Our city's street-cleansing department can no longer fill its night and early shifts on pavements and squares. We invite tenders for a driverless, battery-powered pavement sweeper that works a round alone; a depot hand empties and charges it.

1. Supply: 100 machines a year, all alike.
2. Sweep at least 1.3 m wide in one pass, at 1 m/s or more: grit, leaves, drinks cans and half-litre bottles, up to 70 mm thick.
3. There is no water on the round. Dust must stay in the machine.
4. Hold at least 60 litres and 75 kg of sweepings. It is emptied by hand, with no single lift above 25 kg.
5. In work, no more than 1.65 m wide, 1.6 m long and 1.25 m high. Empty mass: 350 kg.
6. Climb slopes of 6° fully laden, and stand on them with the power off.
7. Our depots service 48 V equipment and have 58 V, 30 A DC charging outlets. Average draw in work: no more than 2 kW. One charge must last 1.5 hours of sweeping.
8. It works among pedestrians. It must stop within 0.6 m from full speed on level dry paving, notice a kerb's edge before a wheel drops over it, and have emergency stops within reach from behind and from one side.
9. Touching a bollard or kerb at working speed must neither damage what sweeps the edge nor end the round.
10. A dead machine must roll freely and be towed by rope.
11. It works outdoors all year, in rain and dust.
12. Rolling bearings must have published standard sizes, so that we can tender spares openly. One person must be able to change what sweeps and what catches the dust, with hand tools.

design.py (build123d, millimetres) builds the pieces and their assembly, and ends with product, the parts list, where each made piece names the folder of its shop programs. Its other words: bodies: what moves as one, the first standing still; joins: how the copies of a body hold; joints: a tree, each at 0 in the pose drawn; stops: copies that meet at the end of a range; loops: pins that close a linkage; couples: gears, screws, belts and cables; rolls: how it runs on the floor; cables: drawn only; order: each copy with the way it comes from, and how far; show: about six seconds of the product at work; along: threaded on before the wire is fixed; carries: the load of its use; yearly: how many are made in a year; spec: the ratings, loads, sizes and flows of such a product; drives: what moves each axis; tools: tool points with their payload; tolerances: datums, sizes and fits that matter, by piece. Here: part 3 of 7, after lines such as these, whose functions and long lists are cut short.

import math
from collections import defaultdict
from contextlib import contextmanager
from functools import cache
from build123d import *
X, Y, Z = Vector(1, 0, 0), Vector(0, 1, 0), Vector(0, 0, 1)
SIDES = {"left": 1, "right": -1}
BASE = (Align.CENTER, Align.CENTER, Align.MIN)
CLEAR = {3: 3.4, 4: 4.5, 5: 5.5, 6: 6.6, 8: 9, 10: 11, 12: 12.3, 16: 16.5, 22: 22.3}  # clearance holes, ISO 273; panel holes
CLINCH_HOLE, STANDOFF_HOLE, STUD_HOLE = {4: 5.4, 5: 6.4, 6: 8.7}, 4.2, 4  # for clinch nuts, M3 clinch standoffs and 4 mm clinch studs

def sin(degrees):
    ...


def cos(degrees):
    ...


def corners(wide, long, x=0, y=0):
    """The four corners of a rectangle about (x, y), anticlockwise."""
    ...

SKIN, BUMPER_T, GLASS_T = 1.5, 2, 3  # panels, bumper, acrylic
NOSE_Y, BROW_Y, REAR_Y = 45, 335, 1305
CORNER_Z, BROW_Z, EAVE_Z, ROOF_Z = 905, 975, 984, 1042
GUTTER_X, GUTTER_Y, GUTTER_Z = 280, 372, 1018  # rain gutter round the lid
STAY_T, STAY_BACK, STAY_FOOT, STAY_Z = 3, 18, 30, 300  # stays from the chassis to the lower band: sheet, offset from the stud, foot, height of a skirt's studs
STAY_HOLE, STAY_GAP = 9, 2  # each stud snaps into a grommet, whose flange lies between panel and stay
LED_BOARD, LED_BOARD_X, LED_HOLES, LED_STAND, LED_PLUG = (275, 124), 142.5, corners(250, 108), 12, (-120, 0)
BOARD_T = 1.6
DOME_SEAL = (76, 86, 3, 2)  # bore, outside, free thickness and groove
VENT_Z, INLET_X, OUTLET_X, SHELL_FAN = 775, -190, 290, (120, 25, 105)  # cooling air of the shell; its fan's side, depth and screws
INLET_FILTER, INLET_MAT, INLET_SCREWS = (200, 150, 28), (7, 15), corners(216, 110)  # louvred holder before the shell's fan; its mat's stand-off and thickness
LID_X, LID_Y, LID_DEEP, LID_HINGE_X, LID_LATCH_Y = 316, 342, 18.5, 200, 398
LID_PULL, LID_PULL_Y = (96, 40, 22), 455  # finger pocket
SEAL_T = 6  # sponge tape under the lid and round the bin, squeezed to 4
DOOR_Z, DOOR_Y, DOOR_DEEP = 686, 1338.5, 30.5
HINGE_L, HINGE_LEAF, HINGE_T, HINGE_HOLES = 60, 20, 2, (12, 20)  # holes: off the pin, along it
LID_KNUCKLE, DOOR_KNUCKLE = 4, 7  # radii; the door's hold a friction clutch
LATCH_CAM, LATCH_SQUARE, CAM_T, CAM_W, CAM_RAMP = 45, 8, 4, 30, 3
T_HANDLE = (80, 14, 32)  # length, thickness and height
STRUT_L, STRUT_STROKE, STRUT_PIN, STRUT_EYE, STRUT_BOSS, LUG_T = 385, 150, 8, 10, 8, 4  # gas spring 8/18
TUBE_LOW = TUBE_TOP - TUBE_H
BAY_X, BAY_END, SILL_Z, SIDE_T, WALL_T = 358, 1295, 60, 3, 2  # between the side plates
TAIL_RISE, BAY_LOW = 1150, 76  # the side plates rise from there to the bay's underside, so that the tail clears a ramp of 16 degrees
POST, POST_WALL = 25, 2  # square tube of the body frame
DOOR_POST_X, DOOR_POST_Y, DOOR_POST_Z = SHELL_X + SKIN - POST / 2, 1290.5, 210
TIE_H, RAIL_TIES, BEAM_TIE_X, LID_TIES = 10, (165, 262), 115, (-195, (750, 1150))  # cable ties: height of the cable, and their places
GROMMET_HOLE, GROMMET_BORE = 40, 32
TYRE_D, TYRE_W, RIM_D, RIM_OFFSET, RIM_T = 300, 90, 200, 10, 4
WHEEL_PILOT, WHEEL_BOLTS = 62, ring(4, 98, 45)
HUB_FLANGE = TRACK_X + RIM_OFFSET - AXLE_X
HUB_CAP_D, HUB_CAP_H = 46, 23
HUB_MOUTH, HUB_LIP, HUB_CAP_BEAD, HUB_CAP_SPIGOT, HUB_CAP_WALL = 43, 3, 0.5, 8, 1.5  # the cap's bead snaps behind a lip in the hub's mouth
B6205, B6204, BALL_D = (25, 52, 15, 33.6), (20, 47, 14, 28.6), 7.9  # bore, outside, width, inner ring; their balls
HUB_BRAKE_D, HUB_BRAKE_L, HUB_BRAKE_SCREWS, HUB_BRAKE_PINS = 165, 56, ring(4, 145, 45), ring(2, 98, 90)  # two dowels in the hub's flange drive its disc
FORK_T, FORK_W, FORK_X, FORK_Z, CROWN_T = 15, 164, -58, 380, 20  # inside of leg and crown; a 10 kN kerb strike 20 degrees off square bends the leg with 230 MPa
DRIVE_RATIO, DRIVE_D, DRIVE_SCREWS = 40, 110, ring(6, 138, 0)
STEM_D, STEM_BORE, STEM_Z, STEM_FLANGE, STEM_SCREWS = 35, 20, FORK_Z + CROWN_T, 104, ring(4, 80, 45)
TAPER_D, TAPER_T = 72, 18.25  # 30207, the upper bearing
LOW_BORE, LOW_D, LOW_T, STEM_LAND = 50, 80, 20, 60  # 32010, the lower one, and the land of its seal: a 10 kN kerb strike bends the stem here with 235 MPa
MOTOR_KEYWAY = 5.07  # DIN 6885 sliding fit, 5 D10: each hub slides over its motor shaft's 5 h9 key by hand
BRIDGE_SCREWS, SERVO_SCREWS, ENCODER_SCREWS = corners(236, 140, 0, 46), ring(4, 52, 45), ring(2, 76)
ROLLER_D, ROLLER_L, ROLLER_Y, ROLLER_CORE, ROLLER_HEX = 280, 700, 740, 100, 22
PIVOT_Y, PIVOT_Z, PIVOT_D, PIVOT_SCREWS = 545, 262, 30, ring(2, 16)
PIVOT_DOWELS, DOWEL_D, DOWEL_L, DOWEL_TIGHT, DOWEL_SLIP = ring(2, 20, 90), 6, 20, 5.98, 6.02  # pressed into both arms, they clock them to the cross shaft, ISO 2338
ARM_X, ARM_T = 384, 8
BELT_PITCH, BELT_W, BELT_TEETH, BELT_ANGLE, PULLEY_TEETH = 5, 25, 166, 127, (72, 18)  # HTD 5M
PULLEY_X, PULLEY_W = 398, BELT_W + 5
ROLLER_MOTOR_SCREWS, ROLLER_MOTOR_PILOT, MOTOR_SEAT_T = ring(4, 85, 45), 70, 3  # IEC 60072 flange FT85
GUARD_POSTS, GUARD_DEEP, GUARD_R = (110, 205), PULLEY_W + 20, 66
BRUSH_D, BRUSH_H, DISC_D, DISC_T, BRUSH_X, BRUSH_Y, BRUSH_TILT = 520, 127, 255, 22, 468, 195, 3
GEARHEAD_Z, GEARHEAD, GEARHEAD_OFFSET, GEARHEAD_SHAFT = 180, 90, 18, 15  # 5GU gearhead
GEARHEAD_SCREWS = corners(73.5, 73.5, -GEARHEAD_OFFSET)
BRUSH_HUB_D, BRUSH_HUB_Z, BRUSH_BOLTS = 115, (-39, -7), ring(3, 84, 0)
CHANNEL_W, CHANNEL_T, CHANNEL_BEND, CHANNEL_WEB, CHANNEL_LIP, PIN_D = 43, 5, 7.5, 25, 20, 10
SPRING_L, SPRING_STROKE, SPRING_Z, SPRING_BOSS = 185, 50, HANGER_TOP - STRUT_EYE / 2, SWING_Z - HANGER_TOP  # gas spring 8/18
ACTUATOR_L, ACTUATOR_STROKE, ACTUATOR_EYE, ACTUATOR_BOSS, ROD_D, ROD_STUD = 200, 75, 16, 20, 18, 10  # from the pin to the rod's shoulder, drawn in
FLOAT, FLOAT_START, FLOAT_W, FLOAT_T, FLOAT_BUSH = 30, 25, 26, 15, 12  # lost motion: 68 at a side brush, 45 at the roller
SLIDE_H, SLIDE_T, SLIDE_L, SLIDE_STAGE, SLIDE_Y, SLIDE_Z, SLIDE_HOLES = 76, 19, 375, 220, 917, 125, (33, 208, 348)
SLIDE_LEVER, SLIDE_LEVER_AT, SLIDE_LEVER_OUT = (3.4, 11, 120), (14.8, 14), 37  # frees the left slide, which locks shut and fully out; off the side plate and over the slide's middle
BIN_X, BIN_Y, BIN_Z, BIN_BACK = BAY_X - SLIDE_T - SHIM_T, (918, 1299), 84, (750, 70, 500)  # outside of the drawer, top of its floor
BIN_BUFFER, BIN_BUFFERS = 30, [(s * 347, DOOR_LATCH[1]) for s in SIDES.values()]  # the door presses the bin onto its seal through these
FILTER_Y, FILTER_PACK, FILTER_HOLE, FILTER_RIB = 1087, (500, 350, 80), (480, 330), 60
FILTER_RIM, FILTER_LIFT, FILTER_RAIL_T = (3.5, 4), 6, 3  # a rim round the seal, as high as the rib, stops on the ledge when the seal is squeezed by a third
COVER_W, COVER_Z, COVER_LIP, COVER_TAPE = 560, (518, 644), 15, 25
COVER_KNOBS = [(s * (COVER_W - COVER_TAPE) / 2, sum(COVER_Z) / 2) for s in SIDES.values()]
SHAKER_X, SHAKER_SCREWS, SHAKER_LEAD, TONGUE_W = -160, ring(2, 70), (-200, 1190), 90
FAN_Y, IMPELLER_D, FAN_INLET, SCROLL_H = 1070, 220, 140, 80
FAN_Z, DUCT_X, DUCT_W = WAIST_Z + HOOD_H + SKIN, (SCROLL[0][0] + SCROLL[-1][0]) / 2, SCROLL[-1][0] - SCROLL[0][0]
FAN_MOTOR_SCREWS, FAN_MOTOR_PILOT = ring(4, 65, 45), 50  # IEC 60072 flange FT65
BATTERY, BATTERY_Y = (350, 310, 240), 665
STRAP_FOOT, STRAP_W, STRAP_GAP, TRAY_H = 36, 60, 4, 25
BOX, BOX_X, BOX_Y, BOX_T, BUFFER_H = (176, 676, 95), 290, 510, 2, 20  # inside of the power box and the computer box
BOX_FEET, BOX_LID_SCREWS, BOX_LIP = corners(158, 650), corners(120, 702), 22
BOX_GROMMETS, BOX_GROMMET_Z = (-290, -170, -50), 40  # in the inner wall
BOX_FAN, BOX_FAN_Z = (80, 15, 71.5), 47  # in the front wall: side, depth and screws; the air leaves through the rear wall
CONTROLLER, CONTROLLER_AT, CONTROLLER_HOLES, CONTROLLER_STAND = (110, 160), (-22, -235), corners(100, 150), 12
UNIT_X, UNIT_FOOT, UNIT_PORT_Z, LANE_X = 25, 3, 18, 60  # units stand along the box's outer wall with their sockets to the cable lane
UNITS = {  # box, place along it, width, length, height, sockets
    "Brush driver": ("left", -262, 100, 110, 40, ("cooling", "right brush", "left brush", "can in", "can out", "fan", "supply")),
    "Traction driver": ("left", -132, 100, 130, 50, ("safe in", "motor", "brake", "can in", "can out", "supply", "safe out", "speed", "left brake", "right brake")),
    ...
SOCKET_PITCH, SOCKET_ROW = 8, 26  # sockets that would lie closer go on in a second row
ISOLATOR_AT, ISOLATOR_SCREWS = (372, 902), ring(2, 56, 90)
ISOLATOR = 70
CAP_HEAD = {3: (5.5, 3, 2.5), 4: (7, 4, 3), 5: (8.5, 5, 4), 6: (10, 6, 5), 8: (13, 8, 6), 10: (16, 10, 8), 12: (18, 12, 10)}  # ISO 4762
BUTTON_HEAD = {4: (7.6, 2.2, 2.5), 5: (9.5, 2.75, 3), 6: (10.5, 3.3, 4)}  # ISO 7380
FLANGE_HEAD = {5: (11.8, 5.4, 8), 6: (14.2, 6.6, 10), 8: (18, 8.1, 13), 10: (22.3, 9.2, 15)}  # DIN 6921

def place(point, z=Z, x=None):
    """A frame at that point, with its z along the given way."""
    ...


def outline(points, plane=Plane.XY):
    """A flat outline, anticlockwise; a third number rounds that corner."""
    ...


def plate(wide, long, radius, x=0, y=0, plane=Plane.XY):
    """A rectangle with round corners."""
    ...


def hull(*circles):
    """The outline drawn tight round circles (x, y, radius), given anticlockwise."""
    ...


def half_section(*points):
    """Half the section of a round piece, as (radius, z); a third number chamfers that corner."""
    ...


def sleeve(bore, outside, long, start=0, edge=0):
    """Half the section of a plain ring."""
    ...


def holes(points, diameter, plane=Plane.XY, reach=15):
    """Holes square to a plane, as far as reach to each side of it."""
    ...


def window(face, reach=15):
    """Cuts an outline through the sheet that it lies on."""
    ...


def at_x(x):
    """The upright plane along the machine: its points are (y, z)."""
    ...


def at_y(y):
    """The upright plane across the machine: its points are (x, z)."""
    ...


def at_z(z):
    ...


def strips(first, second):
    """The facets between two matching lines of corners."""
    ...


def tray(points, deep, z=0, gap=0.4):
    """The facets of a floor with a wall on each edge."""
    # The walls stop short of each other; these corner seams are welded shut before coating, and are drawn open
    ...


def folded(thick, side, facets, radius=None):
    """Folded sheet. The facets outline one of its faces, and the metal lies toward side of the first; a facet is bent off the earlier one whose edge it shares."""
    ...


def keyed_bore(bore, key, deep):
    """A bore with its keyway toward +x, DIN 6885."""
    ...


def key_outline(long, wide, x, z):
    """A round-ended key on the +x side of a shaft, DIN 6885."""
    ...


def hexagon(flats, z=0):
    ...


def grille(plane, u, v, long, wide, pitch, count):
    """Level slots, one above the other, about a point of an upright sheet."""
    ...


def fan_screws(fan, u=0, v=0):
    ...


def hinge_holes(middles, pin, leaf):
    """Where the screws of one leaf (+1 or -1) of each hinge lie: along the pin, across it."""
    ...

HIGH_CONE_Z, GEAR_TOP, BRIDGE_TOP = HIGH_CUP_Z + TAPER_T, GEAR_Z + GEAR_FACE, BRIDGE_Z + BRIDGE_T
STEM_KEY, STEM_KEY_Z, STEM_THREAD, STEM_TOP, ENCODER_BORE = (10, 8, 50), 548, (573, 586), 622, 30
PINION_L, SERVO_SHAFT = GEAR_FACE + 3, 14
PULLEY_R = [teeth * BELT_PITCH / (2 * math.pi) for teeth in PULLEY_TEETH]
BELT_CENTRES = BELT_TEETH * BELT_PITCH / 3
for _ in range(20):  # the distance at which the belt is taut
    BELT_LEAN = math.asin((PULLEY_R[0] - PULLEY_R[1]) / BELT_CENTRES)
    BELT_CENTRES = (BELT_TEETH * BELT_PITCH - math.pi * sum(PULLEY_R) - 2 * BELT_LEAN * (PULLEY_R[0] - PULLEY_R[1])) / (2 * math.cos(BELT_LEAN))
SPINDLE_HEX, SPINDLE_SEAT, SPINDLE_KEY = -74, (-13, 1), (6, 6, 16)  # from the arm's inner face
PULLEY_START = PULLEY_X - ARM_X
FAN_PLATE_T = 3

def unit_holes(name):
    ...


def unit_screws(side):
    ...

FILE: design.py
def box(side):
    s, (wide, long, high) = SIDES[side], BOX
    floor, *walls = tray(corners(wide, long), high)
    lips = [[c, d, d + Y * (end * BOX_LIP), c + Y * (end * BOX_LIP)] for end, (_, _, c, d) in zip((-1, 1), walls[::2])]
    with BuildPart() as case:
        add(folded(BOX_T, -Z, [floor, *walls, *lips]))
        holes(BOX_FEET, CLEAR[6])
        holes(BOX_LID_SCREWS, CLINCH_HOLE[4], at_z(high), 4)
        holes(unit_screws(side), CLINCH_HOLE[4])
        holes([(y, BOX_GROMMET_Z) for y in BOX_GROMMETS], GROMMET_HOLE, at_x(-s * wide / 2), 4)
        holes([(-s * LANE_X, BOX_GROMMET_Z)], GROMMET_HOLE, at_y(long / 2), 4)
        holes(fan_screws(BOX_FAN, s * UNIT_X, BOX_FAN_Z), CLINCH_HOLE[4], at_y(-long / 2), 4)
        window(grille(at_y(-long / 2), s * UNIT_X, BOX_FAN_Z, 60, 7, 10, 7), 4)
        window(grille(at_y(long / 2), s * UNIT_X, BOX_FAN_Z, 90, 7, 10, 7), 4)
        if side == "right":
            holes([(CONTROLLER_AT[0] + x, CONTROLLER_AT[1] + y) for x, y in CONTROLLER_HOLES], STANDOFF_HOLE)
    return case.part


@cache
def make_power_box():
    return box("left")


@cache
def make_computer_box():
    return box("right")


@cache
def make_box_lid():
    half, long = BOX[0] / 2 + BOX_T + 2, BOX[1] / 2 + BOX_LIP
    with BuildPart() as lid:
        add(folded(SKIN, -X, strips(*([(x, y, z) for x, z in ((-half, -15), (-half, 0), (half, 0), (half, -15))] for y in (-long, long)))))
        holes(BOX_LID_SCREWS, CLEAR[4])
    return lid.part


@cache
def make_controller_board():
    with BuildPart() as board:
        Box(*CONTROLLER, BOARD_T, align=BASE)
        holes(CONTROLLER_HOLES, 3.2)
    return board.part


@cache
def make_guard_post():
    with BuildPart() as post:
        revolve(sleeve(CLEAR[6], 14, GUARD_DEEP, edge=0.3), Axis.Z)
    return post.part


# ---------------------------------------------------------------- standard parts


def turned(*points):
    """A plain round part."""
    with BuildPart() as part:
        revolve(half_section(*points), Axis.Z)
    return part.part


def shank(size, long):
    return (0, -long), (size / 2, -long, min(0.6, 0.12 * size)), (size / 2, 0)


@cache
def make_cap_screw(size, long):
    head, high, key = CAP_HEAD[size]
    with BuildPart() as screw:
        revolve(half_section(*shank(size, long), (head / 2, 0), (head / 2, high, 0.1 * high), (0, high)), Axis.Z)
        extrude(hexagon(key, high), amount=-0.55 * high, mode=Mode.SUBTRACT)
    return screw.part


def make_locking_screw(size, long):
    return make_cap_screw(size, long)


LIDAR_THREAD = (6.35, 1.27)  # 1/4-20 UNC


def make_lidar_screw():
    return make_button_screw(LIDAR_THREAD[0], 19.05)


@cache
def make_button_screw(size, long):
    head, high, key = BUTTON_HEAD[round(size)]
    with BuildPart() as screw:
        revolve(half_section(*shank(size, long), (head / 2, 0), (head / 2, 0.15 * high), (0.45 * head, 0.4 * high), (0.2 * head, high), (0, high)), Axis.Z)
        extrude(hexagon(key, high), amount=-0.55 * high, mode=Mode.SUBTRACT)
    return screw.part


@cache
def make_flange_bolt(size, long):
    flange, high, flats = FLANGE_HEAD[size]
    with BuildPart() as bolt:
        revolve(half_section(*shank(size, long), (flange / 2, 0), (flange / 2, 1.1), (flats / 2 - 0.5, 2.3), (0, 2.3)), Axis.Z)
        extrude(hexagon(flats), amount=high)
    return bolt.part


@cache
def make_countersunk_screw(size, long):
    head = 2.24 * size
    with BuildPart() as screw:
        revolve(half_section(*shank(size, long)[:2], (size / 2, (size - head) / 2), (head / 2, 0), (0, 0)), Axis.Z)
        extrude(hexagon(0.6 * size), amount=-2, mode=Mode.SUBTRACT)
    return screw.part


@cache
def make_tapping_screw():
    with BuildPart() as screw:
        revolve(half_section((0, -13), (0.35, -13), (1.75, -10.2), (1.75, 0), (3.3, 0), (3.3, 2.9, 1.1), (0, 2.9)), Axis.Z)
        for wide, long in ((3.6, 0.8), (0.8, 3.6)):
            window(outline(corners(wide, long), at_z(2.9)), 1.5)
    return screw.part


@cache
def make_set_screw():
    with BuildPart() as screw:
        revolve(half_section(*shank(4, 6), (0, 0)), Axis.Z)
        extrude(hexagon(2), amount=-2, mode=Mode.SUBTRACT)
    return screw.part


def shoulder_screw(pin, long, head, high):
    """ISO 7379; its origin is the shoulder's seat."""
    with BuildPart() as screw:
        revolve(half_section(*shank(pin - 2, pin + 3), (pin / 2, 0), (pin / 2, long), (head / 2, long), (head / 2, long + high, 0.6), (0, long + high)), Axis.Z)
        extrude(hexagon(pin / 2, long + high), amount=-0.6 * high, mode=Mode.SUBTRACT)
    return screw.part


@cache
def make_shoulder_screw():
    return shoulder_screw(PIN_D, ACTUATOR_EYE, 16, 7)


@cache
def make_small_shoulder_screw():
    return shoulder_screw(STRUT_PIN, STRUT_EYE, 13, 5.5)


def nut(size, flats, high, insert=0):
    with BuildPart() as part:
        revolve(half_section((size / 2, 0), (flats / 2, 0), (0.58 * flats, 0.062 * flats), (0.58 * flats, high - 0.062 * flats), (flats / 2, high), (size / 2, high)), Axis.Z)
        extrude(hexagon(flats), amount=high, mode=Mode.INTERSECT)
        if insert:
            revolve(half_section((size / 2, high), (0.47 * flats, high), (0.4 * flats, high + insert), (size / 2, high + insert)), Axis.Z)
    return part.part


@cache
def make_axle_nut():
    return nut(16, 24, 14.8, 4.8)


@cache
def make_stud_nut():
    with BuildPart() as part:
        revolve(half_section((0, 0), (5, 0), (5, 0.8), (3, 1.6), (0, 1.6)), Axis.Z)
        extrude(hexagon(7), amount=4.6)
        holes([(0, 0)], 4)
    return part.part


@cache
def make_buffer_nut():
    return nut(8, 13, 4)


@cache
def make_sensor_nut():
    return nut(16, 24, 8)


@cache
def make_lamp_nut():
    return nut(10, 16, 5)


@cache
def make_panel_nut():
    return nut(22, 27, 5)


@cache
def make_stem_nut():  # KM7, self-locking
    with BuildPart() as part:
        revolve(half_section((STEM_D / 2, 0), (22, 0), (26, 2.3), (26, 8), (STEM_D / 2, 8)), Axis.Z)
        with PolarLocations(26, 4):
            Box(4, 5, 20, mode=Mode.SUBTRACT)
    return part.part


def plain_ring(bore, outside, long, edge=0):
    with BuildPart() as part:
        revolve(sleeve(bore, outside, long, edge=edge), Axis.Z)
    return part.part


END_WASHER, AXLE_WASHER_T = {6: (22, 2), 8: (28, 3)}, 8  # DIN 440 and DIN 7989


@cache
def make_end_washer_m6():
    return plain_ring(CLEAR[6], *END_WASHER[6])


@cache
def make_end_washer_m8():
    return plain_ring(CLEAR[8], *END_WASHER[8])


@cache
def make_axle_washer():
    return plain_ring(17.5, 30, AXLE_WASHER_T)


def clinch_nut(size, body, high=2):
    return turned((size / 2, -0.9), (CLINCH_HOLE[size] / 2, -0.9), (CLINCH_HOLE[size] / 2, 0), (body / 2, 0), (body / 2, high), (size / 2, high))


@cache
def make_clinch_nut_m4():
    return clinch_nut(4, 7.9)


@cache
def make_clinch_nut_m5():
    return clinch_nut(5, 8.7)


@cache
def make_clinch_nut_m6():
    return clinch_nut(6, 11, 4)


GLAND_THREAD = 12  # its length


def gland(size, cable, high):
    """A cable gland with its dome nut open to the thickest cable that it takes."""
    flats = size + 3
    with BuildPart() as part:
        revolve(half_section((0, -GLAND_THREAD), (size / 2, -GLAND_THREAD, 0.7), (size / 2, 6), (0.48 * flats, 6), (0.48 * flats, high, 2.5), (0, high)), Axis.Z)
        extrude(hexagon(flats), amount=5)
        extrude(hexagon(flats, 6), amount=0.64 * high - 6)
        holes([(0, 0)], cable + 0.2, reach=high)
    return part.part


@cache
def make_cable_gland_m12():
    return gland(12, 6.5, 21)


@cache
def make_cable_gland_m16():
    return gland(16, 10, 25)


@cache
def make_gland_nut_m12():
    return nut(12, 18, 5)


@cache
def make_gland_nut_m16():
    return nut(16, 22, 5)


@cache
def make_cable_tie():  # the cable runs along x
    with BuildPart() as mount:
        extrude(plate(16, 16, 2), amount=3)
        Box(3.6, 6, TIE_H, align=BASE)
        with Locations(at_x(0).shift_origin((0, 0, TIE_H))):
            Cylinder(4.3, 3.6)
            Cylinder(3.1, 3.6, mode=Mode.SUBTRACT)
    return mount.part


@cache
def make_clinch_standoff():
    return plain_ring(3, STANDOFF_HOLE, LED_STAND)


@cache
def make_clinch_stud():
    return turned((0, 0), (2, 0), (2, 12, 0.48), (0, 12))


@cache
def make_panel_stud():
    neck = SKIN + 2 * STAY_GAP + STAY_T - 0.3  # its bead draws the panel onto the grommet
    return turned((0, 0), (2, 0), (2, neck), (2.6, neck + 0.8), (2.6, neck + 2), (1.2, neck + 5), (0, neck + 5))


@cache
def make_dowel_pin():
    return turned((0, 0), (DOWEL_D / 2, 0, 0.6), (DOWEL_D / 2, DOWEL_L, 0.6), (0, DOWEL_L))


def parallel_key(wide, high, long):
    with BuildPart() as key:
        with BuildSketch():
            SlotOverall(long, wide)
        extrude(amount=high)
    return key.part


@cache
def make_stem_key():
    return parallel_key(*STEM_KEY)


@cache
def make_spindle_key():
    return parallel_key(*SPINDLE_KEY)


def circlip(groove, wide, thick):
    with BuildPart() as clip:
        revolve(sleeve(groove - 2 * wide, groove, thick), Axis.Z, 340)
    return clip.part


@cache
def make_hub_circlip():
    return circlip(55, 4.7, 2)


@cache
def make_cartridge_circlip():
    return circlip(49.5, 4.4, 1.75)


@cache
def make_e_clip():
    with BuildPart() as clip:
        revolve(sleeve(8, 16, 1), Axis.Z)
        window(outline([(0, -3.2), (9, -3.2), (9, 3.2), (0, 3.2)]))
    return clip.part


def bearing_inner(bore, outside, wide, shoulder):
    """The inner ring, with its balls drawn as one solid ring."""
    with BuildPart() as inner:
        revolve(sleeve(bore, shoulder, wide, edge=0.6), Axis.Z)
        with Locations((0, 0, wide / 2)):
            Torus((bore + outside) / 4, BALL_D / 2)
    return inner.part


def bearing_outer(bore, outside, wide, shoulder):
    """The outer ring, with a seal at each side."""
    lip, land, rim = shoulder / 2 + 0.1, (bore + outside) / 4 + BALL_D / 3, outside / 2
    with BuildPart() as outer:
        revolve(half_section((land, 0), (rim, 0, 0.6), (rim, wide, 0.6), (land, wide), (lip, wide - 0.8), (lip, wide - 1.8), (land, wide - 1.8), (land, 1.8), (lip, 1.8), (lip, 0.8)), Axis.Z)
        with Locations((0, 0, wide / 2)):
            Torus((bore + outside) / 4, BALL_D / 2 + 0.02, mode=Mode.SUBTRACT)
    return outer.part


@cache
def make_wheel_bearing_inner():
    return bearing_inner(*B6205)


@cache
def make_wheel_bearing_outer():
    return bearing_outer(*B6205)


@cache
def make_roller_bearing_inner():
    return bearing_inner(*B6204)


@cache
def make_roller_bearing_outer():
    return bearing_outer(*B6204)


@cache
def make_taper_bearing_cup():
    return turned((29, 0), (TAPER_D / 2, 0, 1), (TAPER_D / 2, 15), (32.7, 15))


@cache
def make_lower_bearing_cup():
    return turned((33.3, 0), (LOW_D / 2, 0, 1), (LOW_D / 2, 15.5), (37.7, 15.5))


@cache
def make_lower_bearing_cone():  # its rollers and cage are drawn as one ring
    return turned((LOW_BORE / 2, 0, 1), (28.3, 0), (28.3, 3.5), (34.27, 3.5), (37.68, 15.5), (34, 17), (34, LOW_T), (LOW_BORE / 2, LOW_T, 1))


@cache
def make_taper_bearing_cone():
    with BuildPart() as cone:
        revolve(half_section((STEM_D / 2, 1.25), (22.5, 1.25), (22.5, 3.4), (21.4, 3.4), (23.4, 15), (26.5, 15), (26.5, TAPER_T), (STEM_D / 2, TAPER_T, 1)), Axis.Z)
        with PolarLocations(26.72, 17):
            with Locations(Pos(0, 0, 9.24) * Rot(0, 11.93, 0)):
                Cone(4.15, 4.54, 11.4)  # rollers
    return cone.part


def shaft_seal(shaft, outside, wide):
    lip, rim = shaft / 2, outside / 2
    return turned((lip, 0), (rim, 0, 0.5), (rim, wide, 0.5), (rim - 2, wide), (rim - 2, 2), (lip + 3, 2), (lip + 3, wide - 1), (lip + 1, wide - 1), (lip, wide - 2.5), (lip + 1, 1.5), (lip, 1))


@cache
def make_stem_seal():
    return shaft_seal(STEM_LAND, LOW_D, 8)


@cache
def make_hub_seal():
    return shaft_seal(32, B6205[1], 7)


@cache
def make_hub_cap():  # about its shoulder; a thumb pushes it home with about 50 N, so no press bears on the wheel's bearings
    spigot, inside, catch = HUB_MOUTH / 2, HUB_MOUTH / 2 - HUB_CAP_WALL, -HUB_LIP - 0.2
    bead = [(spigot - 0.4, -HUB_CAP_SPIGOT), (spigot + HUB_CAP_BEAD, catch - 1.3), (spigot + HUB_CAP_BEAD, catch - HUB_CAP_BEAD), (spigot, catch)]
    return turned((inside, -HUB_CAP_SPIGOT), *bead, (spigot, 0), (HUB_CAP_D / 2, 0), (HUB_CAP_D / 2, HUB_CAP_H, 4), (0, HUB_CAP_H), (0, HUB_CAP_H - 2), (inside, HUB_CAP_H - 2, 2.5))


def flanged_bush(bore, outside, long, flange, thick):
    return turned((bore / 2 + 0.06, thick - long), (outside / 2, thick - long, 0.5), (outside / 2, 0), (flange / 2, 0), (flange / 2, thick), (bore / 2 + 0.06, thick))


@cache
def make_link_bush():
    return flanged_bush(PIN_D, PIN_D + 2, 7, 18, 1)


@cache
def make_pivot_bush():
    return flanged_bush(PIVOT_D, 34, 26, 42, 2)


@cache
def make_float_bush():
    return plain_ring(PIN_D + 0.06, FLOAT_BUSH, FLOAT_T, 0.2)


def grommet(hole, bore, panel):
    flange = 0.6 * hole
    return turned((bore / 2, 2, 0.5), (flange, 2, 0.8), (flange, 0), (hole / 2, 0), (hole / 2, -panel), (flange, -panel), (flange, -panel - 2, 0.8), (bore / 2, -panel - 2, 0.5))


@cache
def make_fork_grommet():
    return grommet(GROMMET_HOLE, GROMMET_BORE, FORK_T)


@cache
def make_box_grommet():
    return grommet(GROMMET_HOLE, GROMMET_BORE, BOX_T)


@cache
def make_stud_grommet():  # pushed in past its barb, which the stud then locks
    bore, neck = STUD_HOLE / 2, STAY_HOLE / 2
    return turned((bore, STAY_GAP, 0.5), (neck + 2, STAY_GAP, 0.8), (neck + 2, 0), (neck, 0), (neck, -STAY_T), (neck + 0.6, -STAY_T), (neck - 0.6, -STAY_T - 2), (bore, -STAY_T - 2, 0.5))


@cache
def make_bin_buffer():
    return turned(*shank(8, 20), (BIN_BUFFER / 2, 0), (BIN_BUFFER / 2, BIN_BUFFER, 1.5), (0, BIN_BUFFER))


@cache
def make_rubber_mount():
    return turned(*shank(6, 18), (12.5, 0), (12.5, BUFFER_H), (3, BUFFER_H), (3, BUFFER_H - 8), (0, BUFFER_H - 8))


@cache
def make_star_knob(size, long):
    with BuildPart() as knob:
        revolve(half_section(*shank(size, long), (7, 0), (7, 10), (16, 12), (16, 20, 2), (0, 20)), Axis.Z)
        with PolarLocations(18.5, 7):
            Cylinder(5, 50, mode=Mode.SUBTRACT)
    return knob.part


def hinge_leaf(s, knuckle):
    """One leaf (-1 with the pin, +1 with the middle knuckle); the pin lies along x."""
    third, axis = HINGE_L / 3, Plane.YZ.shift_origin((0, 0, knuckle))
    with BuildPart() as leaf:
        extrude(plate(HINGE_L, HINGE_LEAF, 1, 0, s * HINGE_LEAF / 2), amount=HINGE_T)
        with Locations(axis):
            Cylinder(knuckle, HINGE_L)
        for x in (0,) if s < 0 else (-third, third):
            holes([(0, 0)], 2 * knuckle + 2, axis.offset(x), third / 2 + 0.2)
        with Locations(axis):
            Cylinder(knuckle / 2 + (0 if s < 0 else 0.05), HINGE_L, mode=Mode.ADD if s < 0 else Mode.SUBTRACT)
        holes(hinge_holes((0,), 0, s), CLEAR[4])
    return leaf.part


@cache
def make_hinge_fixed_leaf():
    return hinge_leaf(-1, LID_KNUCKLE)


@cache
def make_hinge_moving_leaf():
    return hinge_leaf(1, LID_KNUCKLE)


@cache
def make_torque_hinge_fixed_leaf():
    return hinge_leaf(-1, DOOR_KNUCKLE)


@cache
def make_torque_hinge_moving_leaf():
    return hinge_leaf(1, DOOR_KNUCKLE)


@cache
def make_lid_pull():  # the fingers hook under its front lip
    wide, long, deep = LID_PULL
    with BuildPart() as pull:
        extrude(plate(wide + 16, long + 16, 8), amount=1.5)
        extrude(plate(wide, long, 5), amount=-deep)
        extrude(plate(wide - 4, long - 4, 3, plane=at_z(-1.5)), amount=3.5 - deep, mode=Mode.SUBTRACT)
        window(plate(wide - 8, long - 16, 3, 0, 4), 2)
    return pull.part


def slide_member(half, blocks, bosses=None):
    """One member of a telescopic slide: it runs along y, and x goes from the cabinet's face to the drawer's. Its balls are not drawn"""
    with BuildPart() as member:
        extrude(outline(half + [(x, -z) for x, z in half[::-1]], at_y(0)), amount=-SLIDE_L)
        for x0, x1, y, z in blocks:  # end stops
            for s in (1, -1):
                extrude(outline(corners(6, 6, y, s * z), at_x(x0)), amount=x1 - x0)
        if bosses:  # pressed-in nuts, M6
            with Locations(at_x(sum(bosses) / 2)):
                with Locations(*[(y, 0) for y in SLIDE_HOLES]):
                    Cylinder(6, bosses[1] - bosses[0])
                    Cylinder(3, bosses[1] - bosses[0], mode=Mode.SUBTRACT)
    return member.part


SLIDE_STOPS, SLIDE_NUTS = (7, 13, 19 + SLIDE_STAGE), ((0, 5.7), (13, SLIDE_T))


@cache
def make_slide_outer():
    edge = SLIDE_H / 2
    return slide_member([(0, edge), (13, edge), (13, 32), (11, 32), (11, 35.5), (2.5, 35.5)], [(2.5, 5.7, y, 18) for y in SLIDE_STOPS[::2]], SLIDE_NUTS[0])


@cache
def make_slide_middle():
    half = [(6, 30), (2.6, 30), (2.6, 35.4), (10.9, 35.4), (10.9, 30), (17, 30), (17, 24), (15, 24), (15, 27), (8.5, 27)]
    return slide_member(half, [(3, 6, SLIDE_STOPS[1], 18), *((8.5, 12.7, y, 12) for y in SLIDE_STOPS[::2])])


@cache
def make_slide_inner():
    return slide_member([(16.5, 21), (8.6, 21), (8.6, 26.9), (14.9, 26.9), (14.9, 23.5), (SLIDE_T, 23.5)], [(9.5, 16.5, SLIDE_STOPS[1], 12)], SLIDE_NUTS[1])


def make_lock_slide_outer():
    return make_slide_outer()


def make_lock_slide_middle():
    return make_slide_middle()


def make_lock_slide_inner():
    return make_slide_inner()


@cache
def make_lock_slide_lever():  # it lies in the inner member; its pawls are not drawn
    (thick, high, long), (x, z) = SLIDE_LEVER, SLIDE_LEVER_AT
    with BuildPart() as lever:
        extrude(plate(long, high, 5, SLIDE_L + SLIDE_LEVER_OUT - long / 2, -z, at_x(x)), amount=thick / 2, both=True)
    return lever.part


LID_GRIP, DOOR_GRIP = ROOF_Z + SKIN - GUTTER_Z + 0.1, DOOR_Y + SKIN - DOOR_POST_Y + POST / 2 + 0.1


def latch_housing():
    with BuildPart() as housing:
        revolve(half_section((6.05, -16), (11, -16), (11, 0), (14, 0), (14, 4, 1.5), (6.05, 4)), Axis.Z)
        revolve(sleeve(12, 17, 4.2, -12.1), Axis.Z, 110, mode=Mode.SUBTRACT)  # the quarter turn
    return housing.part


@cache
def make_latch_cam():
    with BuildPart() as cam:
        extrude(plate(LATCH_CAM + 10, CAM_W, 6, (LATCH_CAM - 10) / 2), amount=CAM_T)
        for s in (1, -1):  # ramps of 15 degrees
            extrude(outline([(s * 4, CAM_T), (s * CAM_W / 2, CAM_T - CAM_RAMP), (s * CAM_W / 2, CAM_T)], at_x(LATCH_CAM)), amount=25, both=True, mode=Mode.SUBTRACT)
        window(outline(corners(LATCH_SQUARE + 0.2, LATCH_SQUARE + 0.2)))
    return cam.part


def latch_spindle(grip, handle=None):
    with BuildPart() as part:
        revolve(half_section((0, -grip), (6, -grip), (6, 3.5), (0, 3.5)), Axis.Z)
        revolve(sleeve(11, 16.6, 4, -12), Axis.Z, 20)
        extrude(outline(corners(LATCH_SQUARE, LATCH_SQUARE), at_z(-grip)), amount=0.2 - CAM_T)
        if handle:
            long, thick, high = handle
            Cylinder(6, high, align=BASE)
            extrude(plate(long, thick, thick / 2 - 1, plane=at_z(high)), amount=-10)
        window(outline(corners(9, 2), at_z(high if handle else 3.5)), 3)  # for the key
        holes([(0, 0)], 5, at_z(-grip), 10)
    return part.part


@cache
def make_lid_latch_housing():
    return latch_housing()


@cache
def make_lid_latch_spindle():
    return latch_spindle(LID_GRIP)


@cache
def make_door_latch_housing():
    return latch_housing()


@cache
def make_door_latch_spindle():
    return latch_spindle(DOOR_GRIP, T_HANDLE)


def eye(pin=PIN_D, wide=ACTUATOR_EYE):
    """A pin's eye at the origin, with the pin along y."""
    with Locations(at_y(0)):
        Cylinder(pin, wide - 0.4)
    holes([(0, 0)], pin + 0.2, at_y(0))


def gas_tube(stroke):
    with BuildPart() as tube_:
        revolve(half_section((0, 6), (4, 6), (4, 20), (9, 20, 2), (9, stroke + 62, 1.5), (4.05, stroke + 62), (4.05, 30), (0, 30)), Axis.Z)
        eye(STRUT_PIN, STRUT_EYE)
    return tube_.part


def gas_rod(stroke, long):
    with BuildPart() as rod:
        revolve(half_section((0, 30 + stroke - long), (4, 30 + stroke - long), (4, -6), (0, -6)), Axis.Z)
        eye(STRUT_PIN, STRUT_EYE)
    return rod.part


@cache
def make_gas_spring_tube():
    return gas_tube(STRUT_STROKE)


@cache
def make_gas_spring_rod():
    return gas_rod(STRUT_STROKE, STRUT_L)


@cache
def make_swing_spring():
    return gas_tube(SPRING_STROKE)


@cache
def make_swing_spring_rod():
    return gas_rod(SPRING_STROKE, SPRING_L)


def tape_ring(wide, low, high, plane, tape=10, bolts=()):
    """Four lengths of sponge tape, butted at the corners."""
    with BuildPart() as seal:
        extrude(outline(corners(wide, high - low, 0, (low + high) / 2), plane), amount=SEAL_T)
        window(outline(corners(wide - 2 * tape, high - low - 2 * tape, 0, (low + high) / 2), plane))
        if bolts:
            holes(bolts, CLEAR[6], plane)
    return seal.part


@cache
def make_lid_seal():
    return tape_ring(2 * LID_X + 8, LID_Y - 5, REAR_Y + SKIN, Plane.XY)


@cache
def make_bin_seal():
    return tape_ring(2 * BAY_X + SIDE_T + 10, BAY_LOW - 4, TUBE_LOW + 16, at_y(BIN_Y[1]))


@cache
def make_cover_seal():
    return tape_ring(COVER_W, COVER_Z[0] + 4, COVER_Z[1] - 4, at_y(REAR_Y), COVER_TAPE, COVER_KNOBS)


@cache
def make_duct_seal():
    return tape_ring(DUCT_W + 10, FAN_Z - 10, FAN_Z + SCROLL_H + 6, at_y(REAR_Y))


@cache
def make_filter_seal():
    wide, long, high = FILTER_PACK
    return tape_ring(wide - 8, 4 - long / 2, long / 2 - 4, at_z(high))


@cache
def make_strap_pad():
    with BuildPart() as pad:
        Box(STRAP_W - 10, BATTERY[1] - 30, SEAL_T, align=BASE)
    return pad.part


@cache
def make_dome_seal():
    return plain_ring(*DOME_SEAL[:3])


# ---------------------------------------------------------------- wheels and brushes


def rim_rib():
    return sleeve(RIM_D - 2, RIM_D + 10, 6, -3)  # keys the tyre to its rim


@cache
def make_tyre():
    rim, tread, half = RIM_D / 2, TYRE_D / 2, TYRE_W / 2
    with BuildPart() as tyre:
        revolve(outline([(rim, 3 - half), (rim + 14, -half, 20), (tread - 14, -half, 10), (tread, 8 - half, 8), (tread, half - 8, 8), (tread - 14, half, 10), (rim + 14, half, 20), (rim, half - 3)], Plane.XZ), Axis.Z)
        for z in (-18, 0, 18):
            revolve(sleeve(TYRE_D - 10, TYRE_D + 2, 5, z - 2.5), Axis.Z, mode=Mode.SUBTRACT)
        revolve(rim_rib(), Axis.Z, mode=Mode.SUBTRACT)
    return tyre.part


@cache
def make_wheel_rim():
    rim, half = RIM_D / 2, TYRE_W / 2 - 3
    with BuildPart() as wheel:
        revolve(half_section((rim - 4, -half), (rim, -half), (rim, half), (rim - 4, half), (rim - 4, RIM_OFFSET + RIM_T, 5), (WHEEL_PILOT / 2, RIM_OFFSET + RIM_T), (WHEEL_PILOT / 2, RIM_OFFSET), (rim - 4, RIM_OFFSET)), Axis.Z)
        revolve(rim_rib(), Axis.Z)
        holes(WHEEL_BOLTS, CLEAR[10], at_z(RIM_OFFSET))
    return wheel.part


@cache
def make_brush_disc():
    with BuildPart() as disc:
        revolve(half_section((20, 0), (DISC_D / 2 - 22, 0), (DISC_D / 2, -7), (DISC_D / 2, -13), (DISC_D / 2 - 12, -DISC_T), (20, -DISC_T)), Axis.Z)
        holes(BRUSH_BOLTS, 8, reach=16)
    return disc.part


@cache
def make_brush_bristles():  # the tufts are drawn as one ribbed cone
    tufts, root, tip = 120, DISC_D / 2, BRUSH_D / 2

    def fan(radius, z):
        return Wire.make_polygon([(radius * (1 - 0.035 * (k % 2)) * cos(180 * k / tufts), radius * (1 - 0.035 * (k % 2)) * sin(180 * k / tufts), z) for k in range(2 * tufts)])

    with BuildPart() as bristles:
        add(Solid.make_loft([fan(root, -14), fan(tip, 22 - BRUSH_H), fan(tip - 5, -BRUSH_H)], ruled=True))
        revolve(half_section((0, 0), (root, 0), (root, -13), (root - 12, -DISC_T), (root - 45, -DISC_T), (tip - 70, -BRUSH_H - 1), (0, -BRUSH_H - 1)), Axis.Z, mode=Mode.SUBTRACT)
    return bristles.part


@cache
def make_roller_core():
    half, core = ROLLER_L / 2, ROLLER_CORE / 2
    socket = ARM_X + SPINDLE_HEX - 1
    end = [(core, half - 4), (65, half - 4), (65, half), (5, half), (5, socket - 8), (core - 7, socket - 8)]  # string guard and drive insert
    with BuildPart() as roller:
        revolve(half_section(*end, *[(r, -z) for r, z in end[::-1]]), Axis.Z)
        for s in (1, -1):
            extrude(hexagon(ROLLER_HEX + 0.3, s * socket), amount=s * half, mode=Mode.SUBTRACT)
    return roller.part


@cache
def make_roller_bristles():  # each tuft is drawn solid
    rows, tufts, thick, long, core = 8, 16, 16, ROLLER_L - 10, ROLLER_CORE / 2
    pitch, tip = long / tufts, math.sqrt((ROLLER_D / 2) ** 2 - (thick / 2) ** 2)
    with BuildPart() as bristles:
        with BuildSketch(Plane.XZ) as row:
            with GridLocations(0, pitch, 1, tufts):
                Polygon((core, -10), (tip, 0.5 - pitch / 2), (tip, pitch / 2 - 0.5), (core, 10), align=None)
        comb = extrude(row.sketch, amount=thick / 2, both=True, mode=Mode.PRIVATE)
        revolve(sleeve(ROLLER_CORE, ROLLER_CORE + 6, long, -long / 2), Axis.Z)
        with PolarLocations(0, rows):
            add(comb)
    return bristles.part


# ---------------------------------------------------------------- motors and gearing; a mounting face lies on z = 0 and the shaft points to +z, but the brush gearhead's to -z


def motor_case(outside, long, pilot, screws, size):
    """A motor's frame and stator, with room for the rotor and a recess for its plug at +x."""
    with BuildPart() as case:
        revolve(half_section((0, -long), (outside / 2, -long, 3), (outside / 2, 0, 1), (pilot / 2, 0), (pilot / 2, 2.5), (9.05, 2.5), (9.05, -20), (0.27 * outside + 0.5, -20), (0.27 * outside + 0.5, 25 - long), (0, 25 - long)), Axis.Z)
        holes(screws, size, reach=12)
        holes([(0, 18 - long)], 18, at_x(outside / 2), 6)
    return case.part


def motor_rotor(outside, long, collar, end):
    """Rotor and 14 mm shaft with its key and an M6 centre hole."""
    with BuildPart() as rotor:
        revolve(half_section((0, 26 - long), (0.27 * outside, 26 - long), (0.27 * outside, -21), (9, -21), (9, collar), (SERVO_SHAFT / 2, collar), (SERVO_SHAFT / 2, end, 0.5), (3, end), (3, end - 16), (0, end - 16)), Axis.Z)
        extrude(key_outline(end - collar - 4, 4.96, 5, (collar + end) / 2), amount=4)
    return rotor.part


ROLLER_MOTOR, FAN_MOTOR, SERVO = (105, 165), (80, 110), (62, 85, 110)  # diameter and lengths
FAN_HUB = (12, 34)  # along the fan motor's shaft
ROLLER_COLLAR = PULLEY_START + MOTOR_SEAT_T


@cache
def make_roller_motor_stator():
    return motor_case(*ROLLER_MOTOR, ROLLER_MOTOR_PILOT, ROLLER_MOTOR_SCREWS, 6)


@cache
def make_roller_motor_rotor():
    return motor_rotor(*ROLLER_MOTOR, ROLLER_COLLAR, ROLLER_COLLAR + PULLEY_W - 0.5)


@cache
def make_fan_motor_stator():
    return motor_case(*FAN_MOTOR, FAN_MOTOR_PILOT, FAN_MOTOR_SCREWS, 5)


@cache
def make_fan_motor_rotor():
    return motor_rotor(*FAN_MOTOR, FAN_HUB[0], FAN_HUB[1] - 0.5)


@cache
def make_impeller():
    top, mouth = FAN_HUB[0], FAN_PLATE_T + WALL_T + SCROLL_H - 3
    with BuildPart() as impeller:
        revolve(half_section((1, top), (IMPELLER_D / 2, top), (IMPELLER_D / 2, top + 3), (18, top + 3), (18, FAN_HUB[1]), (1, FAN_HUB[1])), Axis.Z)
        revolve(half_section((FAN_INLET / 2 + 2, mouth), (FAN_INLET / 2 + 2, mouth - 15), (IMPELLER_D / 2, mouth - 15), (IMPELLER_D / 2, mouth - 12), (FAN_INLET / 2 + 5, mouth - 12), (FAN_INLET / 2 + 5, mouth)), Axis.Z)
        with BuildSketch(at_z(top + 1)):
            blade = SlotArc(Edge.make_three_point_arc((68, 0), (85, 25), (92, 55)), 2.5, mode=Mode.PRIVATE)
            with PolarLocations(0, 7):
                add(blade)
        extrude(amount=mouth - top - 15)
        extrude(keyed_bore(SERVO_SHAFT, MOTOR_KEYWAY, 2.3), amount=FAN_HUB[1], mode=Mode.SUBTRACT)
    return impeller.part


SERVO_COLLAR = BRIDGE_TOP - GEAR_TOP - 1


@cache
def make_servo_gearbox():
    side, long, _ = SERVO
    with BuildPart() as gearbox:
        revolve(half_section((22, -long), (side / 2, -long), (side / 2, 0, 1), (20, 0), (20, 3), (9.05, 3), (9.05, -20), (22, -20)), Axis.Z)
        holes(SERVO_SCREWS, 5, reach=10)
    return gearbox.part

@cache
def make_servo_motor():
    side, start, long = SERVO
    with BuildPart() as motor:
        extrude(plate(side - 2, side - 2, 7, plane=at_z(-start)), amount=-long)
        holes([(0, z - start - long) for z in (15, 40)], 16, at_x(side / 2 - 1), 4)  # power and CAN
    return motor.part


@cache
def make_servo_shaft():
    return motor_rotor(80, SERVO[1] + 25, SERVO_COLLAR, SERVO_COLLAR + PINION_L - 0.5)


@cache
def make_steering_encoder_body():
    with BuildPart() as body:
        revolve(half_section((21.05, 0), (44, 0), (44, 4), (31, 4), (31, 24, 1), (21.05, 24)), Axis.Z)
        holes(ENCODER_SCREWS, CLEAR[4])
    return body.part


ENCODER_SCREW_Z = 29.5


@cache
def make_steering_encoder_shaft():
    with BuildPart() as shaft:
        revolve(sleeve(ENCODER_BORE, 42, 33, 1), Axis.Z)
        holes([(0, ENCODER_SCREW_Z)], 4, at_x(20), 8)
    return shaft.part


DRIVE_FLANGE, DRIVE_OUT = 8, RIM_OFFSET - FORK_X  # from the fork's leg
DRIVE_STACK, DRIVE_BRAKE_D = (-FORK_T, -105, -141, -159), 87  # where gearbox, motor, brake and encoder end
DRIVE_PLUGS = (-45, -80)  # power; brake and encoder
RELEASE_AT = place((-DRIVE_BRAKE_D / 2, 0, -132), -X)  # on the front of the brake, inside what the drive itself sweeps
HUB_RELEASE_AT, HUB_BRAKE_PLUG = place((HUB_BRAKE_D / 2, 0, TIE_H), X), place((4 - HUB_BRAKE_D / 2, 0, TIE_H), -X)  # to the rear and to the front, between axle pad and tyre


@cache
def make_drive_gearbox_case():
    with BuildPart() as case:
        revolve(half_section((12, DRIVE_STACK[0]), (DRIVE_D / 2 + 0.9, DRIVE_STACK[0], 1), (DRIVE_D / 2 + 0.9, 0), (80, 0), (80, DRIVE_FLANGE, 1), (60, DRIVE_FLANGE), (60, DRIVE_OUT - 16, 1), (48, DRIVE_OUT - 16), (48, 9), (12, 9)), Axis.Z)
        holes(DRIVE_SCREWS, CLEAR[8])
    return case.part


@cache
def make_drive_gearbox_output():
    with BuildPart() as hub:
        revolve(half_section((10, 9.1), (47.95, 9.1), (47.95, DRIVE_OUT - 14), (62, DRIVE_OUT - 14), (62, DRIVE_OUT, 0.5), (WHEEL_PILOT / 2 - 0.1, DRIVE_OUT), (WHEEL_PILOT / 2 - 0.1, DRIVE_OUT + 8, 1), (0, DRIVE_OUT + 8), (0, 42), (10, 42)), Axis.Z)
        holes(WHEEL_BOLTS, 10, at_z(DRIVE_OUT), 14)
    return hub.part


@cache
def make_drive_motor_stator():
    front, back = DRIVE_STACK[:2]
    with BuildPart() as case:
        revolve(half_section((7.05, back), (DRIVE_D / 2, back, 2), (DRIVE_D / 2, front), (7.05, front), (7.05, front - 10), (31, front - 10), (31, back + 10), (7.05, back + 10)), Axis.Z)
        holes([(0, z) for z in DRIVE_PLUGS], 20, at_y(DRIVE_D / 2), 6)
    return case.part


@cache
def make_drive_motor_rotor():
    front, back, brake, end = DRIVE_STACK
    return turned((0, end + 4), (7, end + 4), (7, back - 17), (33, back - 17), (33, back - 10), (7, back - 10), (7, back + 11), (30.5, back + 11), (30.5, front - 11), (7, front - 11), (7, 12), (9.5, 12), (9.5, 40), (0, 40))  # with brake disc and sun


@cache
def make_drive_brake():
    _, front, back, _ = DRIVE_STACK
    with BuildPart() as brake:
        revolve(half_section((7.5, back), (DRIVE_BRAKE_D / 2, back, 2), (DRIVE_BRAKE_D / 2, front), (7.5, front), (7.5, front - 9.8), (34, front - 9.8), (34, front - 17.2), (7.5, front - 17.2)), Axis.Z)
        holes([(0, 0)], 8, Plane(RELEASE_AT), 16)
    return brake.part


@cache
def make_brake_release():  # screwed home with a key, its tip wedges a brake open, so that a dead machine can be towed; the brake's switch then bars a start
    (head, high, key), stroke = CAP_HEAD[8], 3
    with BuildPart() as release:
        revolve(half_section((0, -12), (4, -12, 2), (4, stroke), (head / 2, stroke), (head / 2, stroke + high, 0.8), (0, stroke + high)), Axis.Z)
        extrude(hexagon(key, stroke + high), amount=-0.55 * high, mode=Mode.SUBTRACT)
    return release.part


HUB_DISC_Z = (40, 48, HUB_FLANGE - 14)  # faces of a hub brake's disc, and the end of its collar


@cache
def make_hub_brake_body():  # magnet, springs and armature are drawn as one
    rim, (back, front, _) = HUB_BRAKE_D / 2, HUB_DISC_Z
    with BuildPart() as brake:
        revolve(half_section(
            (42.2, 0, 1), (rim, 0, 1), (rim, HUB_BRAKE_L, 2), (56.1, HUB_BRAKE_L), (56.1, front + 0.2), (66, front + 0.2), (66, back - 0.2), (37, back - 0.2), (37, 22), (42.2, 22)), Axis.Z)  # the stub axle's flange centres it
        holes(HUB_BRAKE_SCREWS, CLEAR[6], reach=HUB_BRAKE_L)
        holes([(0, 0)], 8, Plane(HUB_RELEASE_AT), 16)
        holes([(0, 0)], 12, Plane(HUB_BRAKE_PLUG).offset(4), 4)
    return brake.part


@cache
def make_hub_brake_disc():
    back, front, end = HUB_DISC_Z
    with BuildPart() as disc:
        revolve(half_section((35.2, back), (65, back), (65, front), (56, front), (56, end, 0.5), (35.2, end, 1)), Axis.Z)
        holes(HUB_BRAKE_PINS, DOWEL_D + 0.2, at_z(end), 10)
    return disc.part


@cache
def make_drive_encoder():
    front, back = DRIVE_STACK[2:]
    return turned((0, back), (26, back, 2), (26, front), (7.5, front), (7.5, back + 3), (0, back + 3))


GEARHEAD_L, BRUSH_MOTOR_L = 65, 115


@cache
def make_brush_gearhead():
    with BuildPart() as gearhead:
        extrude(plate(GEARHEAD, GEARHEAD, 8, -GEARHEAD_OFFSET), amount=GEARHEAD_L)
        revolve(sleeve(2, 34, 4, -4), Axis.Z)
        holes([(0, 0)], 20.1, reach=45)
        holes(GEARHEAD_SCREWS, 6, reach=14)
    return gearhead.part


@cache
def make_brush_motor():
    with BuildPart() as motor:
        with Locations((-GEARHEAD_OFFSET, 0, GEARHEAD_L)):
            Cylinder(GEARHEAD / 2 - 3, BRUSH_MOTOR_L, align=BASE)
        fillet(motor.edges().sort_by(Axis.Z)[-1], 6)
        holes([(0, GEARHEAD_L + BRUSH_MOTOR_L - 20)], 16, at_x(3 - GEARHEAD / 2 - GEARHEAD_OFFSET), 4)  # for its plug
    return motor.part


@cache
def make_brush_shaft():
    (seat, collar), radius = BRUSH_HUB_Z, GEARHEAD_SHAFT / 2
    end = seat - 3.5
    with BuildPart() as shaft:
        revolve(half_section((0, end + 16), (3, end + 16), (3, end), (radius, end, 0.5), (radius, collar), (10, collar), (10, 44.9), (0, 44.9)), Axis.Z)
        extrude(key_outline(25, 4.96, radius - 2, (collar + end) / 2), amount=4)
    return shaft.part


@cache
def make_actuator_housing():
    with BuildPart() as housing:
        with BuildSketch(at_z(14)):
            with Locations((-19, 0)):
                SlotCenterToCenter(38, 40)
        extrude(amount=30)
        with Locations((0, 0, 10)):
            Box(16, ACTUATOR_EYE - 0.4, 10)
        with Locations((-38, 0, 44)):
            Cylinder(17, 58, align=BASE)  # motor
        revolve(sleeve(ROD_D + 0.1, 33, ACTUATOR_L - 48, 44), Axis.Z)
        eye()
    return housing.part


@cache
def make_actuator_rod():  # about its shoulder
    return turned((0, 44 - ACTUATOR_L), (ROD_D / 2, 44 - ACTUATOR_L), (ROD_D / 2, 0, 0.5), (4, 0), (4, ROD_STUD, 0.6), (0, ROD_STUD))


def pulley(teeth, bore, key, deep, start):
    """An HTD 5M pulley whose first groove lies at that angle."""
    tip = teeth * BELT_PITCH / (2 * math.pi) - 0.6
    grooves = [(tip - down, start + 360 * k / teeth + math.degrees(aside / tip)) for k in range(teeth) for aside, down in ((-1.9, 0), (-1.3, 2.2), (1.3, 2.2), (1.9, 0))]
    with BuildPart() as wheel:
        extrude(Face(Wire.make_polygon([(r * cos(a), r * sin(a)) for r, a in grooves])), amount=PULLEY_W, dir=Z)
        for z in (0, PULLEY_W - 1.5):
            revolve(sleeve(2, 2 * tip + 6, 1.5, z), Axis.Z)
        extrude(keyed_bore(bore, key, deep), amount=PULLEY_W, mode=Mode.SUBTRACT)
    return wheel.part


BELT_RUN, BELT_TOP = BELT_CENTRES * math.cos(BELT_LEAN), 90 - math.degrees(BELT_LEAN)


def along_belt(s, out):
    """The point that lies s along the belt, clockwise from the top of the roller's pulley, and out beyond its pitch line."""
    (big, small), wrap = PULLEY_R, PULLEY_R[1] * math.radians(2 * BELT_TOP)
    if s < BELT_RUN:
        return (big + out) * cos(BELT_TOP) + s * sin(BELT_TOP), (big + out) * sin(BELT_TOP) - s * cos(BELT_TOP)
    if s < BELT_RUN + wrap:
        angle = BELT_TOP - math.degrees((s - BELT_RUN) / small)
        return BELT_CENTRES + (small + out) * cos(angle), (small + out) * sin(angle)
    if s < 2 * BELT_RUN + wrap:
        x, y = along_belt(2 * BELT_RUN + wrap - s, out)
        return x, -y
    angle = -BELT_TOP - math.degrees((s - 2 * BELT_RUN - wrap) / big)
    return (big + out) * cos(angle), (big + out) * sin(angle)


@cache
def make_roller_pulley():
    return pulley(PULLEY_TEETH[0], B6204[0], SPINDLE_KEY[0], 2.8, BELT_TOP + 180 / PULLEY_TEETH[0])


@cache
def make_motor_pulley():
    return pulley(PULLEY_TEETH[1], SERVO_SHAFT, MOTOR_KEYWAY, 2.3, BELT_TOP - math.degrees((BELT_PITCH / 2 - BELT_RUN) / PULLEY_R[1]))


@cache
def make_timing_belt():
    teeth = [along_belt((k + 0.5) * BELT_PITCH + aside, -0.58 - down) for k in range(BELT_TEETH) for aside, down in ((-1.7, 0), (-0.9, 1.9), (0.9, 1.9), (1.7, 0))]
    with BuildPart() as belt:
        extrude(hull((0, 0, PULLEY_R[0] + 1.2), (BELT_CENTRES, 0, PULLEY_R[1] + 1.2)), amount=BELT_W / 2, both=True)
        window(Face(Wire.make_polygon(teeth)))
    return belt.part


@cache
def make_filter_frame():
    wide, long, high = FILTER_PACK
    reach = REAR_Y - 0.5 - FILTER_Y - long / 2  # the cover keeps it in by its grip
    with BuildPart() as frame:
        extrude(plate(wide, long, 4), amount=high)
        window(outline(corners(wide - 8, long - 8)), high)
        extrude(outline(corners(wide, long), at_z(high)), amount=-2)
        window(outline(corners(wide - 28, long - 28), at_z(high)), 2)
        with BuildSketch(at_z(high)):  # the rim that stops on the ledge
            RectangleRounded(wide, long, 4)
            Rectangle(wide - 2 * FILTER_RIM[0], long - 2 * FILTER_RIM[0], mode=Mode.SUBTRACT)
        extrude(amount=FILTER_RIM[1])
        extrude(plate(FILTER_RIB, long, 4, SHAKER_X, 0, at_z(high)), amount=-4)
        extrude(plate(FILTER_RIB, long - 40, 4, SHAKER_X, 0, at_z(high)), amount=FILTER_RIM[1])  # the rib that the shaker drums on
        extrude(plate(130, reach + 4, 3, 0, (long + reach) / 2 - 2, at_z(high / 2)), amount=6, both=True)
        window(plate(100, reach - 12, 8, 0, (long + reach) / 2 - 5, at_z(high / 2)))
    return frame.part


@cache
def make_filter_pleats():  # 24 of its 90 pleats are drawn
    (wide, long, high), folds = FILTER_PACK, 48
    line = [((k / folds - 0.5) * (wide - 8), 1 + (k % 2) * (high - 13)) for k in range(folds + 1)]
    with BuildPart() as pleats:
        extrude(outline(line + [(x, z + 8) for x, z in line[::-1]], at_y(0)), amount=long / 2 - 4, both=True)
    return pleats.part


SHAKER_Z, SHAKER_FOOT = 32, 9


@cache
def make_shaker_motor():
    with BuildPart() as motor:
        extrude(plate(86, 40, 4), amount=SHAKER_FOOT)
        extrude(outline(corners(30, 40)), amount=14)
        with Locations(Location(at_y(0)) * Pos(0, SHAKER_Z)):
            Cylinder(24, 80)
        holes([(0, SHAKER_Z)], 8.1, at_y(-40), 40)
        holes(SHAKER_SCREWS, 5)
    return motor.part


def cooling_fan(fan):
    """An axial fan that stands on z = 0; its rotor is drawn as one with the frame"""
    side, deep, _ = fan
    with BuildPart() as unit:
        extrude(plate(side, side, 4), amount=deep)
        holes([(0, 0)], side - 4, reach=deep)
        Cylinder(0.2 * side, deep, align=BASE)
        with PolarLocations(0, 2, 0, 180):
            Box(side - 2, 4, 2, align=BASE)
        with PolarLocations(0.32 * side, 7):
            with Locations(Pos(0, 0, deep / 2 + 1) * Rot(35, 0, 0)):
                Box(0.27 * side, deep, 1.2)
        holes(fan_screws(fan), CLEAR[4], reach=deep)
    return unit.part


@cache
def make_box_fan():
    return cooling_fan(BOX_FAN)


@cache
def make_shell_fan():
    return cooling_fan(SHELL_FAN)


@cache
def make_inlet_filter_holder():  # it stands on z = 0, with its louvres sloping down toward -y
    (wide, high, deep), (stand, thick) = INLET_FILTER, INLET_MAT
    with BuildPart() as holder:
        extrude(plate(wide + 30, high, 6), amount=3)
        extrude(plate(wide, high, 6), amount=deep)
        window(plate(wide - 12, high - 12, 2), stand)
        extrude(plate(wide - 4, high - 4, 4, plane=at_z(stand)), amount=thick, mode=Mode.SUBTRACT)
        for y in range(-54, 67, 12):
            extrude(outline([(y, stand + thick), (y - 8, stand + thick), (y - 14, deep), (y - 6, deep)], at_x(0)), amount=wide / 2 - 8, both=True, mode=Mode.SUBTRACT)
        holes(INLET_SCREWS, CLEAR[4])
    return holder.part


@cache
def make_inlet_filter_mat():  # its pleats are not drawn
    (wide, high, _), (stand, thick) = INLET_FILTER, INLET_MAT
    with BuildPart() as mat:
        extrude(plate(wide - 4, high - 4, 4, plane=at_z(stand)), amount=thick)
    return mat.part


@cache
def make_shaker_weight():
    with BuildPart() as weight:
        Cylinder(4, 54, align=BASE)
        with Locations((8, 0, 42)):
            Cylinder(14, 12, align=BASE)
    return weight.part


# ---------------------------------------------------------------- electrics and sensors


def socket_row(name):
    _, _, _, long, _, sockets = UNITS[name]
    return min(len(sockets), (long - 20) // SOCKET_PITCH)


def unit_ports(name):
    """Where a unit's sockets lie on its side."""
    (side, _, _, long, _, sockets), row = UNITS[name], socket_row(name)
    return {socket: (-SIDES[side] * (long - 20) * ((k % row + 0.5) / row - 0.5), UNIT_PORT_Z + k // row * SOCKET_ROW) for k, socket in enumerate(sockets)}


@cache
def make_unit(name):
    """A boxed unit on its foot plate, with its sockets toward +x."""
    _, _, wide, long, high, _ = UNITS[name]
    with BuildPart() as unit:
        extrude(plate(wide, long, 3), amount=UNIT_FOOT)
        extrude(plate(wide, long - 20, 2), amount=high)
        if long > 100 and name != "Distribution block":  # cooling fins
            with Locations((0, 0, high)):
                with GridLocations(11, 0, 8, 1):
                    Box(7, long, 16, mode=Mode.SUBTRACT)
        with BuildSketch(at_x(wide / 2)):
            with Locations(*unit_ports(name).values()):
                RectangleRounded(min((long - 20) / socket_row(name) - 1, 18), 14, 2)
        extrude(amount=6)
        holes(unit_holes(name), CLEAR[4])
    return unit.part


BATTERY_PORTS = {"plus": (130, 110), "minus": (130, 70), "key": (90, 110), "charge": (-130, 110), "can": (-130, 70)}


@cache
def make_battery():
    with BuildPart() as battery:
        extrude(plate(*BATTERY[:2], 8), amount=BATTERY[2])
        chamfer(battery.edges().group_by(Axis.Z)[0] + battery.edges().group_by(Axis.Z)[-1], 2)
        with Locations(*[(x, y, BATTERY[2]) for x, y in BATTERY_PORTS.values()]):
            Cylinder(12, 14, align=BASE)
        for s in (1, -1):  # grips
            window(plate(120, 30, 12, 0, BATTERY[2] - 45, at_x(s * BATTERY[0] / 2)), 18)
    return battery.part


@cache
def make_isolator():
    with BuildPart() as switch:
        extrude(plate(ISOLATOR, ISOLATOR, 8), amount=5)
        extrude(plate(ISOLATOR, ISOLATOR - 26, 6), amount=50)
        Cylinder(18, 60, align=BASE)
        extrude(plate(50, 12, 5, plane=at_z(60)), amount=16)  # its handle
        holes(ISOLATOR_SCREWS, CLEAR[5])
    return switch.part


def panel_sensor(head, high, barrel, long):
    """A head that seats on z = 0, and a threaded barrel behind the panel."""
    with BuildPart() as sensor:
        revolve(half_section((0, -long - 5), (barrel / 2 - 2, -long - 5), (barrel / 2 - 2, -long), (barrel / 2, -long), (barrel / 2, 0), (head / 2, 0), (head / 2, high), (0, high)), Axis.Z)
        fillet(sensor.edges().sort_by(Axis.Z)[-1], 0.6 * high)
    return sensor.part


@cache
def make_ultrasonic_sensor():
    return panel_sensor(22, 4, 16, 16)


@cache
def make_drop_sensor():
    with BuildPart() as sensor:
        add(panel_sensor(22, 6, 16, 16))
        holes([(0, 0)], 10, at_z(6), 3)  # its window lies back out of the dirt
    return sensor.part


@cache
def make_camera():
    with BuildPart() as camera:
        add(panel_sensor(20, 2.5, 16, 16))
        holes([(0, 0)], 10, at_z(2.5), 1.5)  # lens
    return camera.part


@cache
def make_lamp_body():
    with BuildPart() as lamp:
        add(panel_sensor(26, 5, 10, 11))
        holes([(0, 0)], 16, at_z(5), 3)
    return lamp.part


@cache
def make_lamp_lens():
    with BuildPart() as lens:
        revolve(half_section((0, 2), (8, 2), (8, 9), (0, 9)), Axis.Z)
        fillet(lens.edges().sort_by(Axis.Z)[-1], 3.9)
    return lens.part
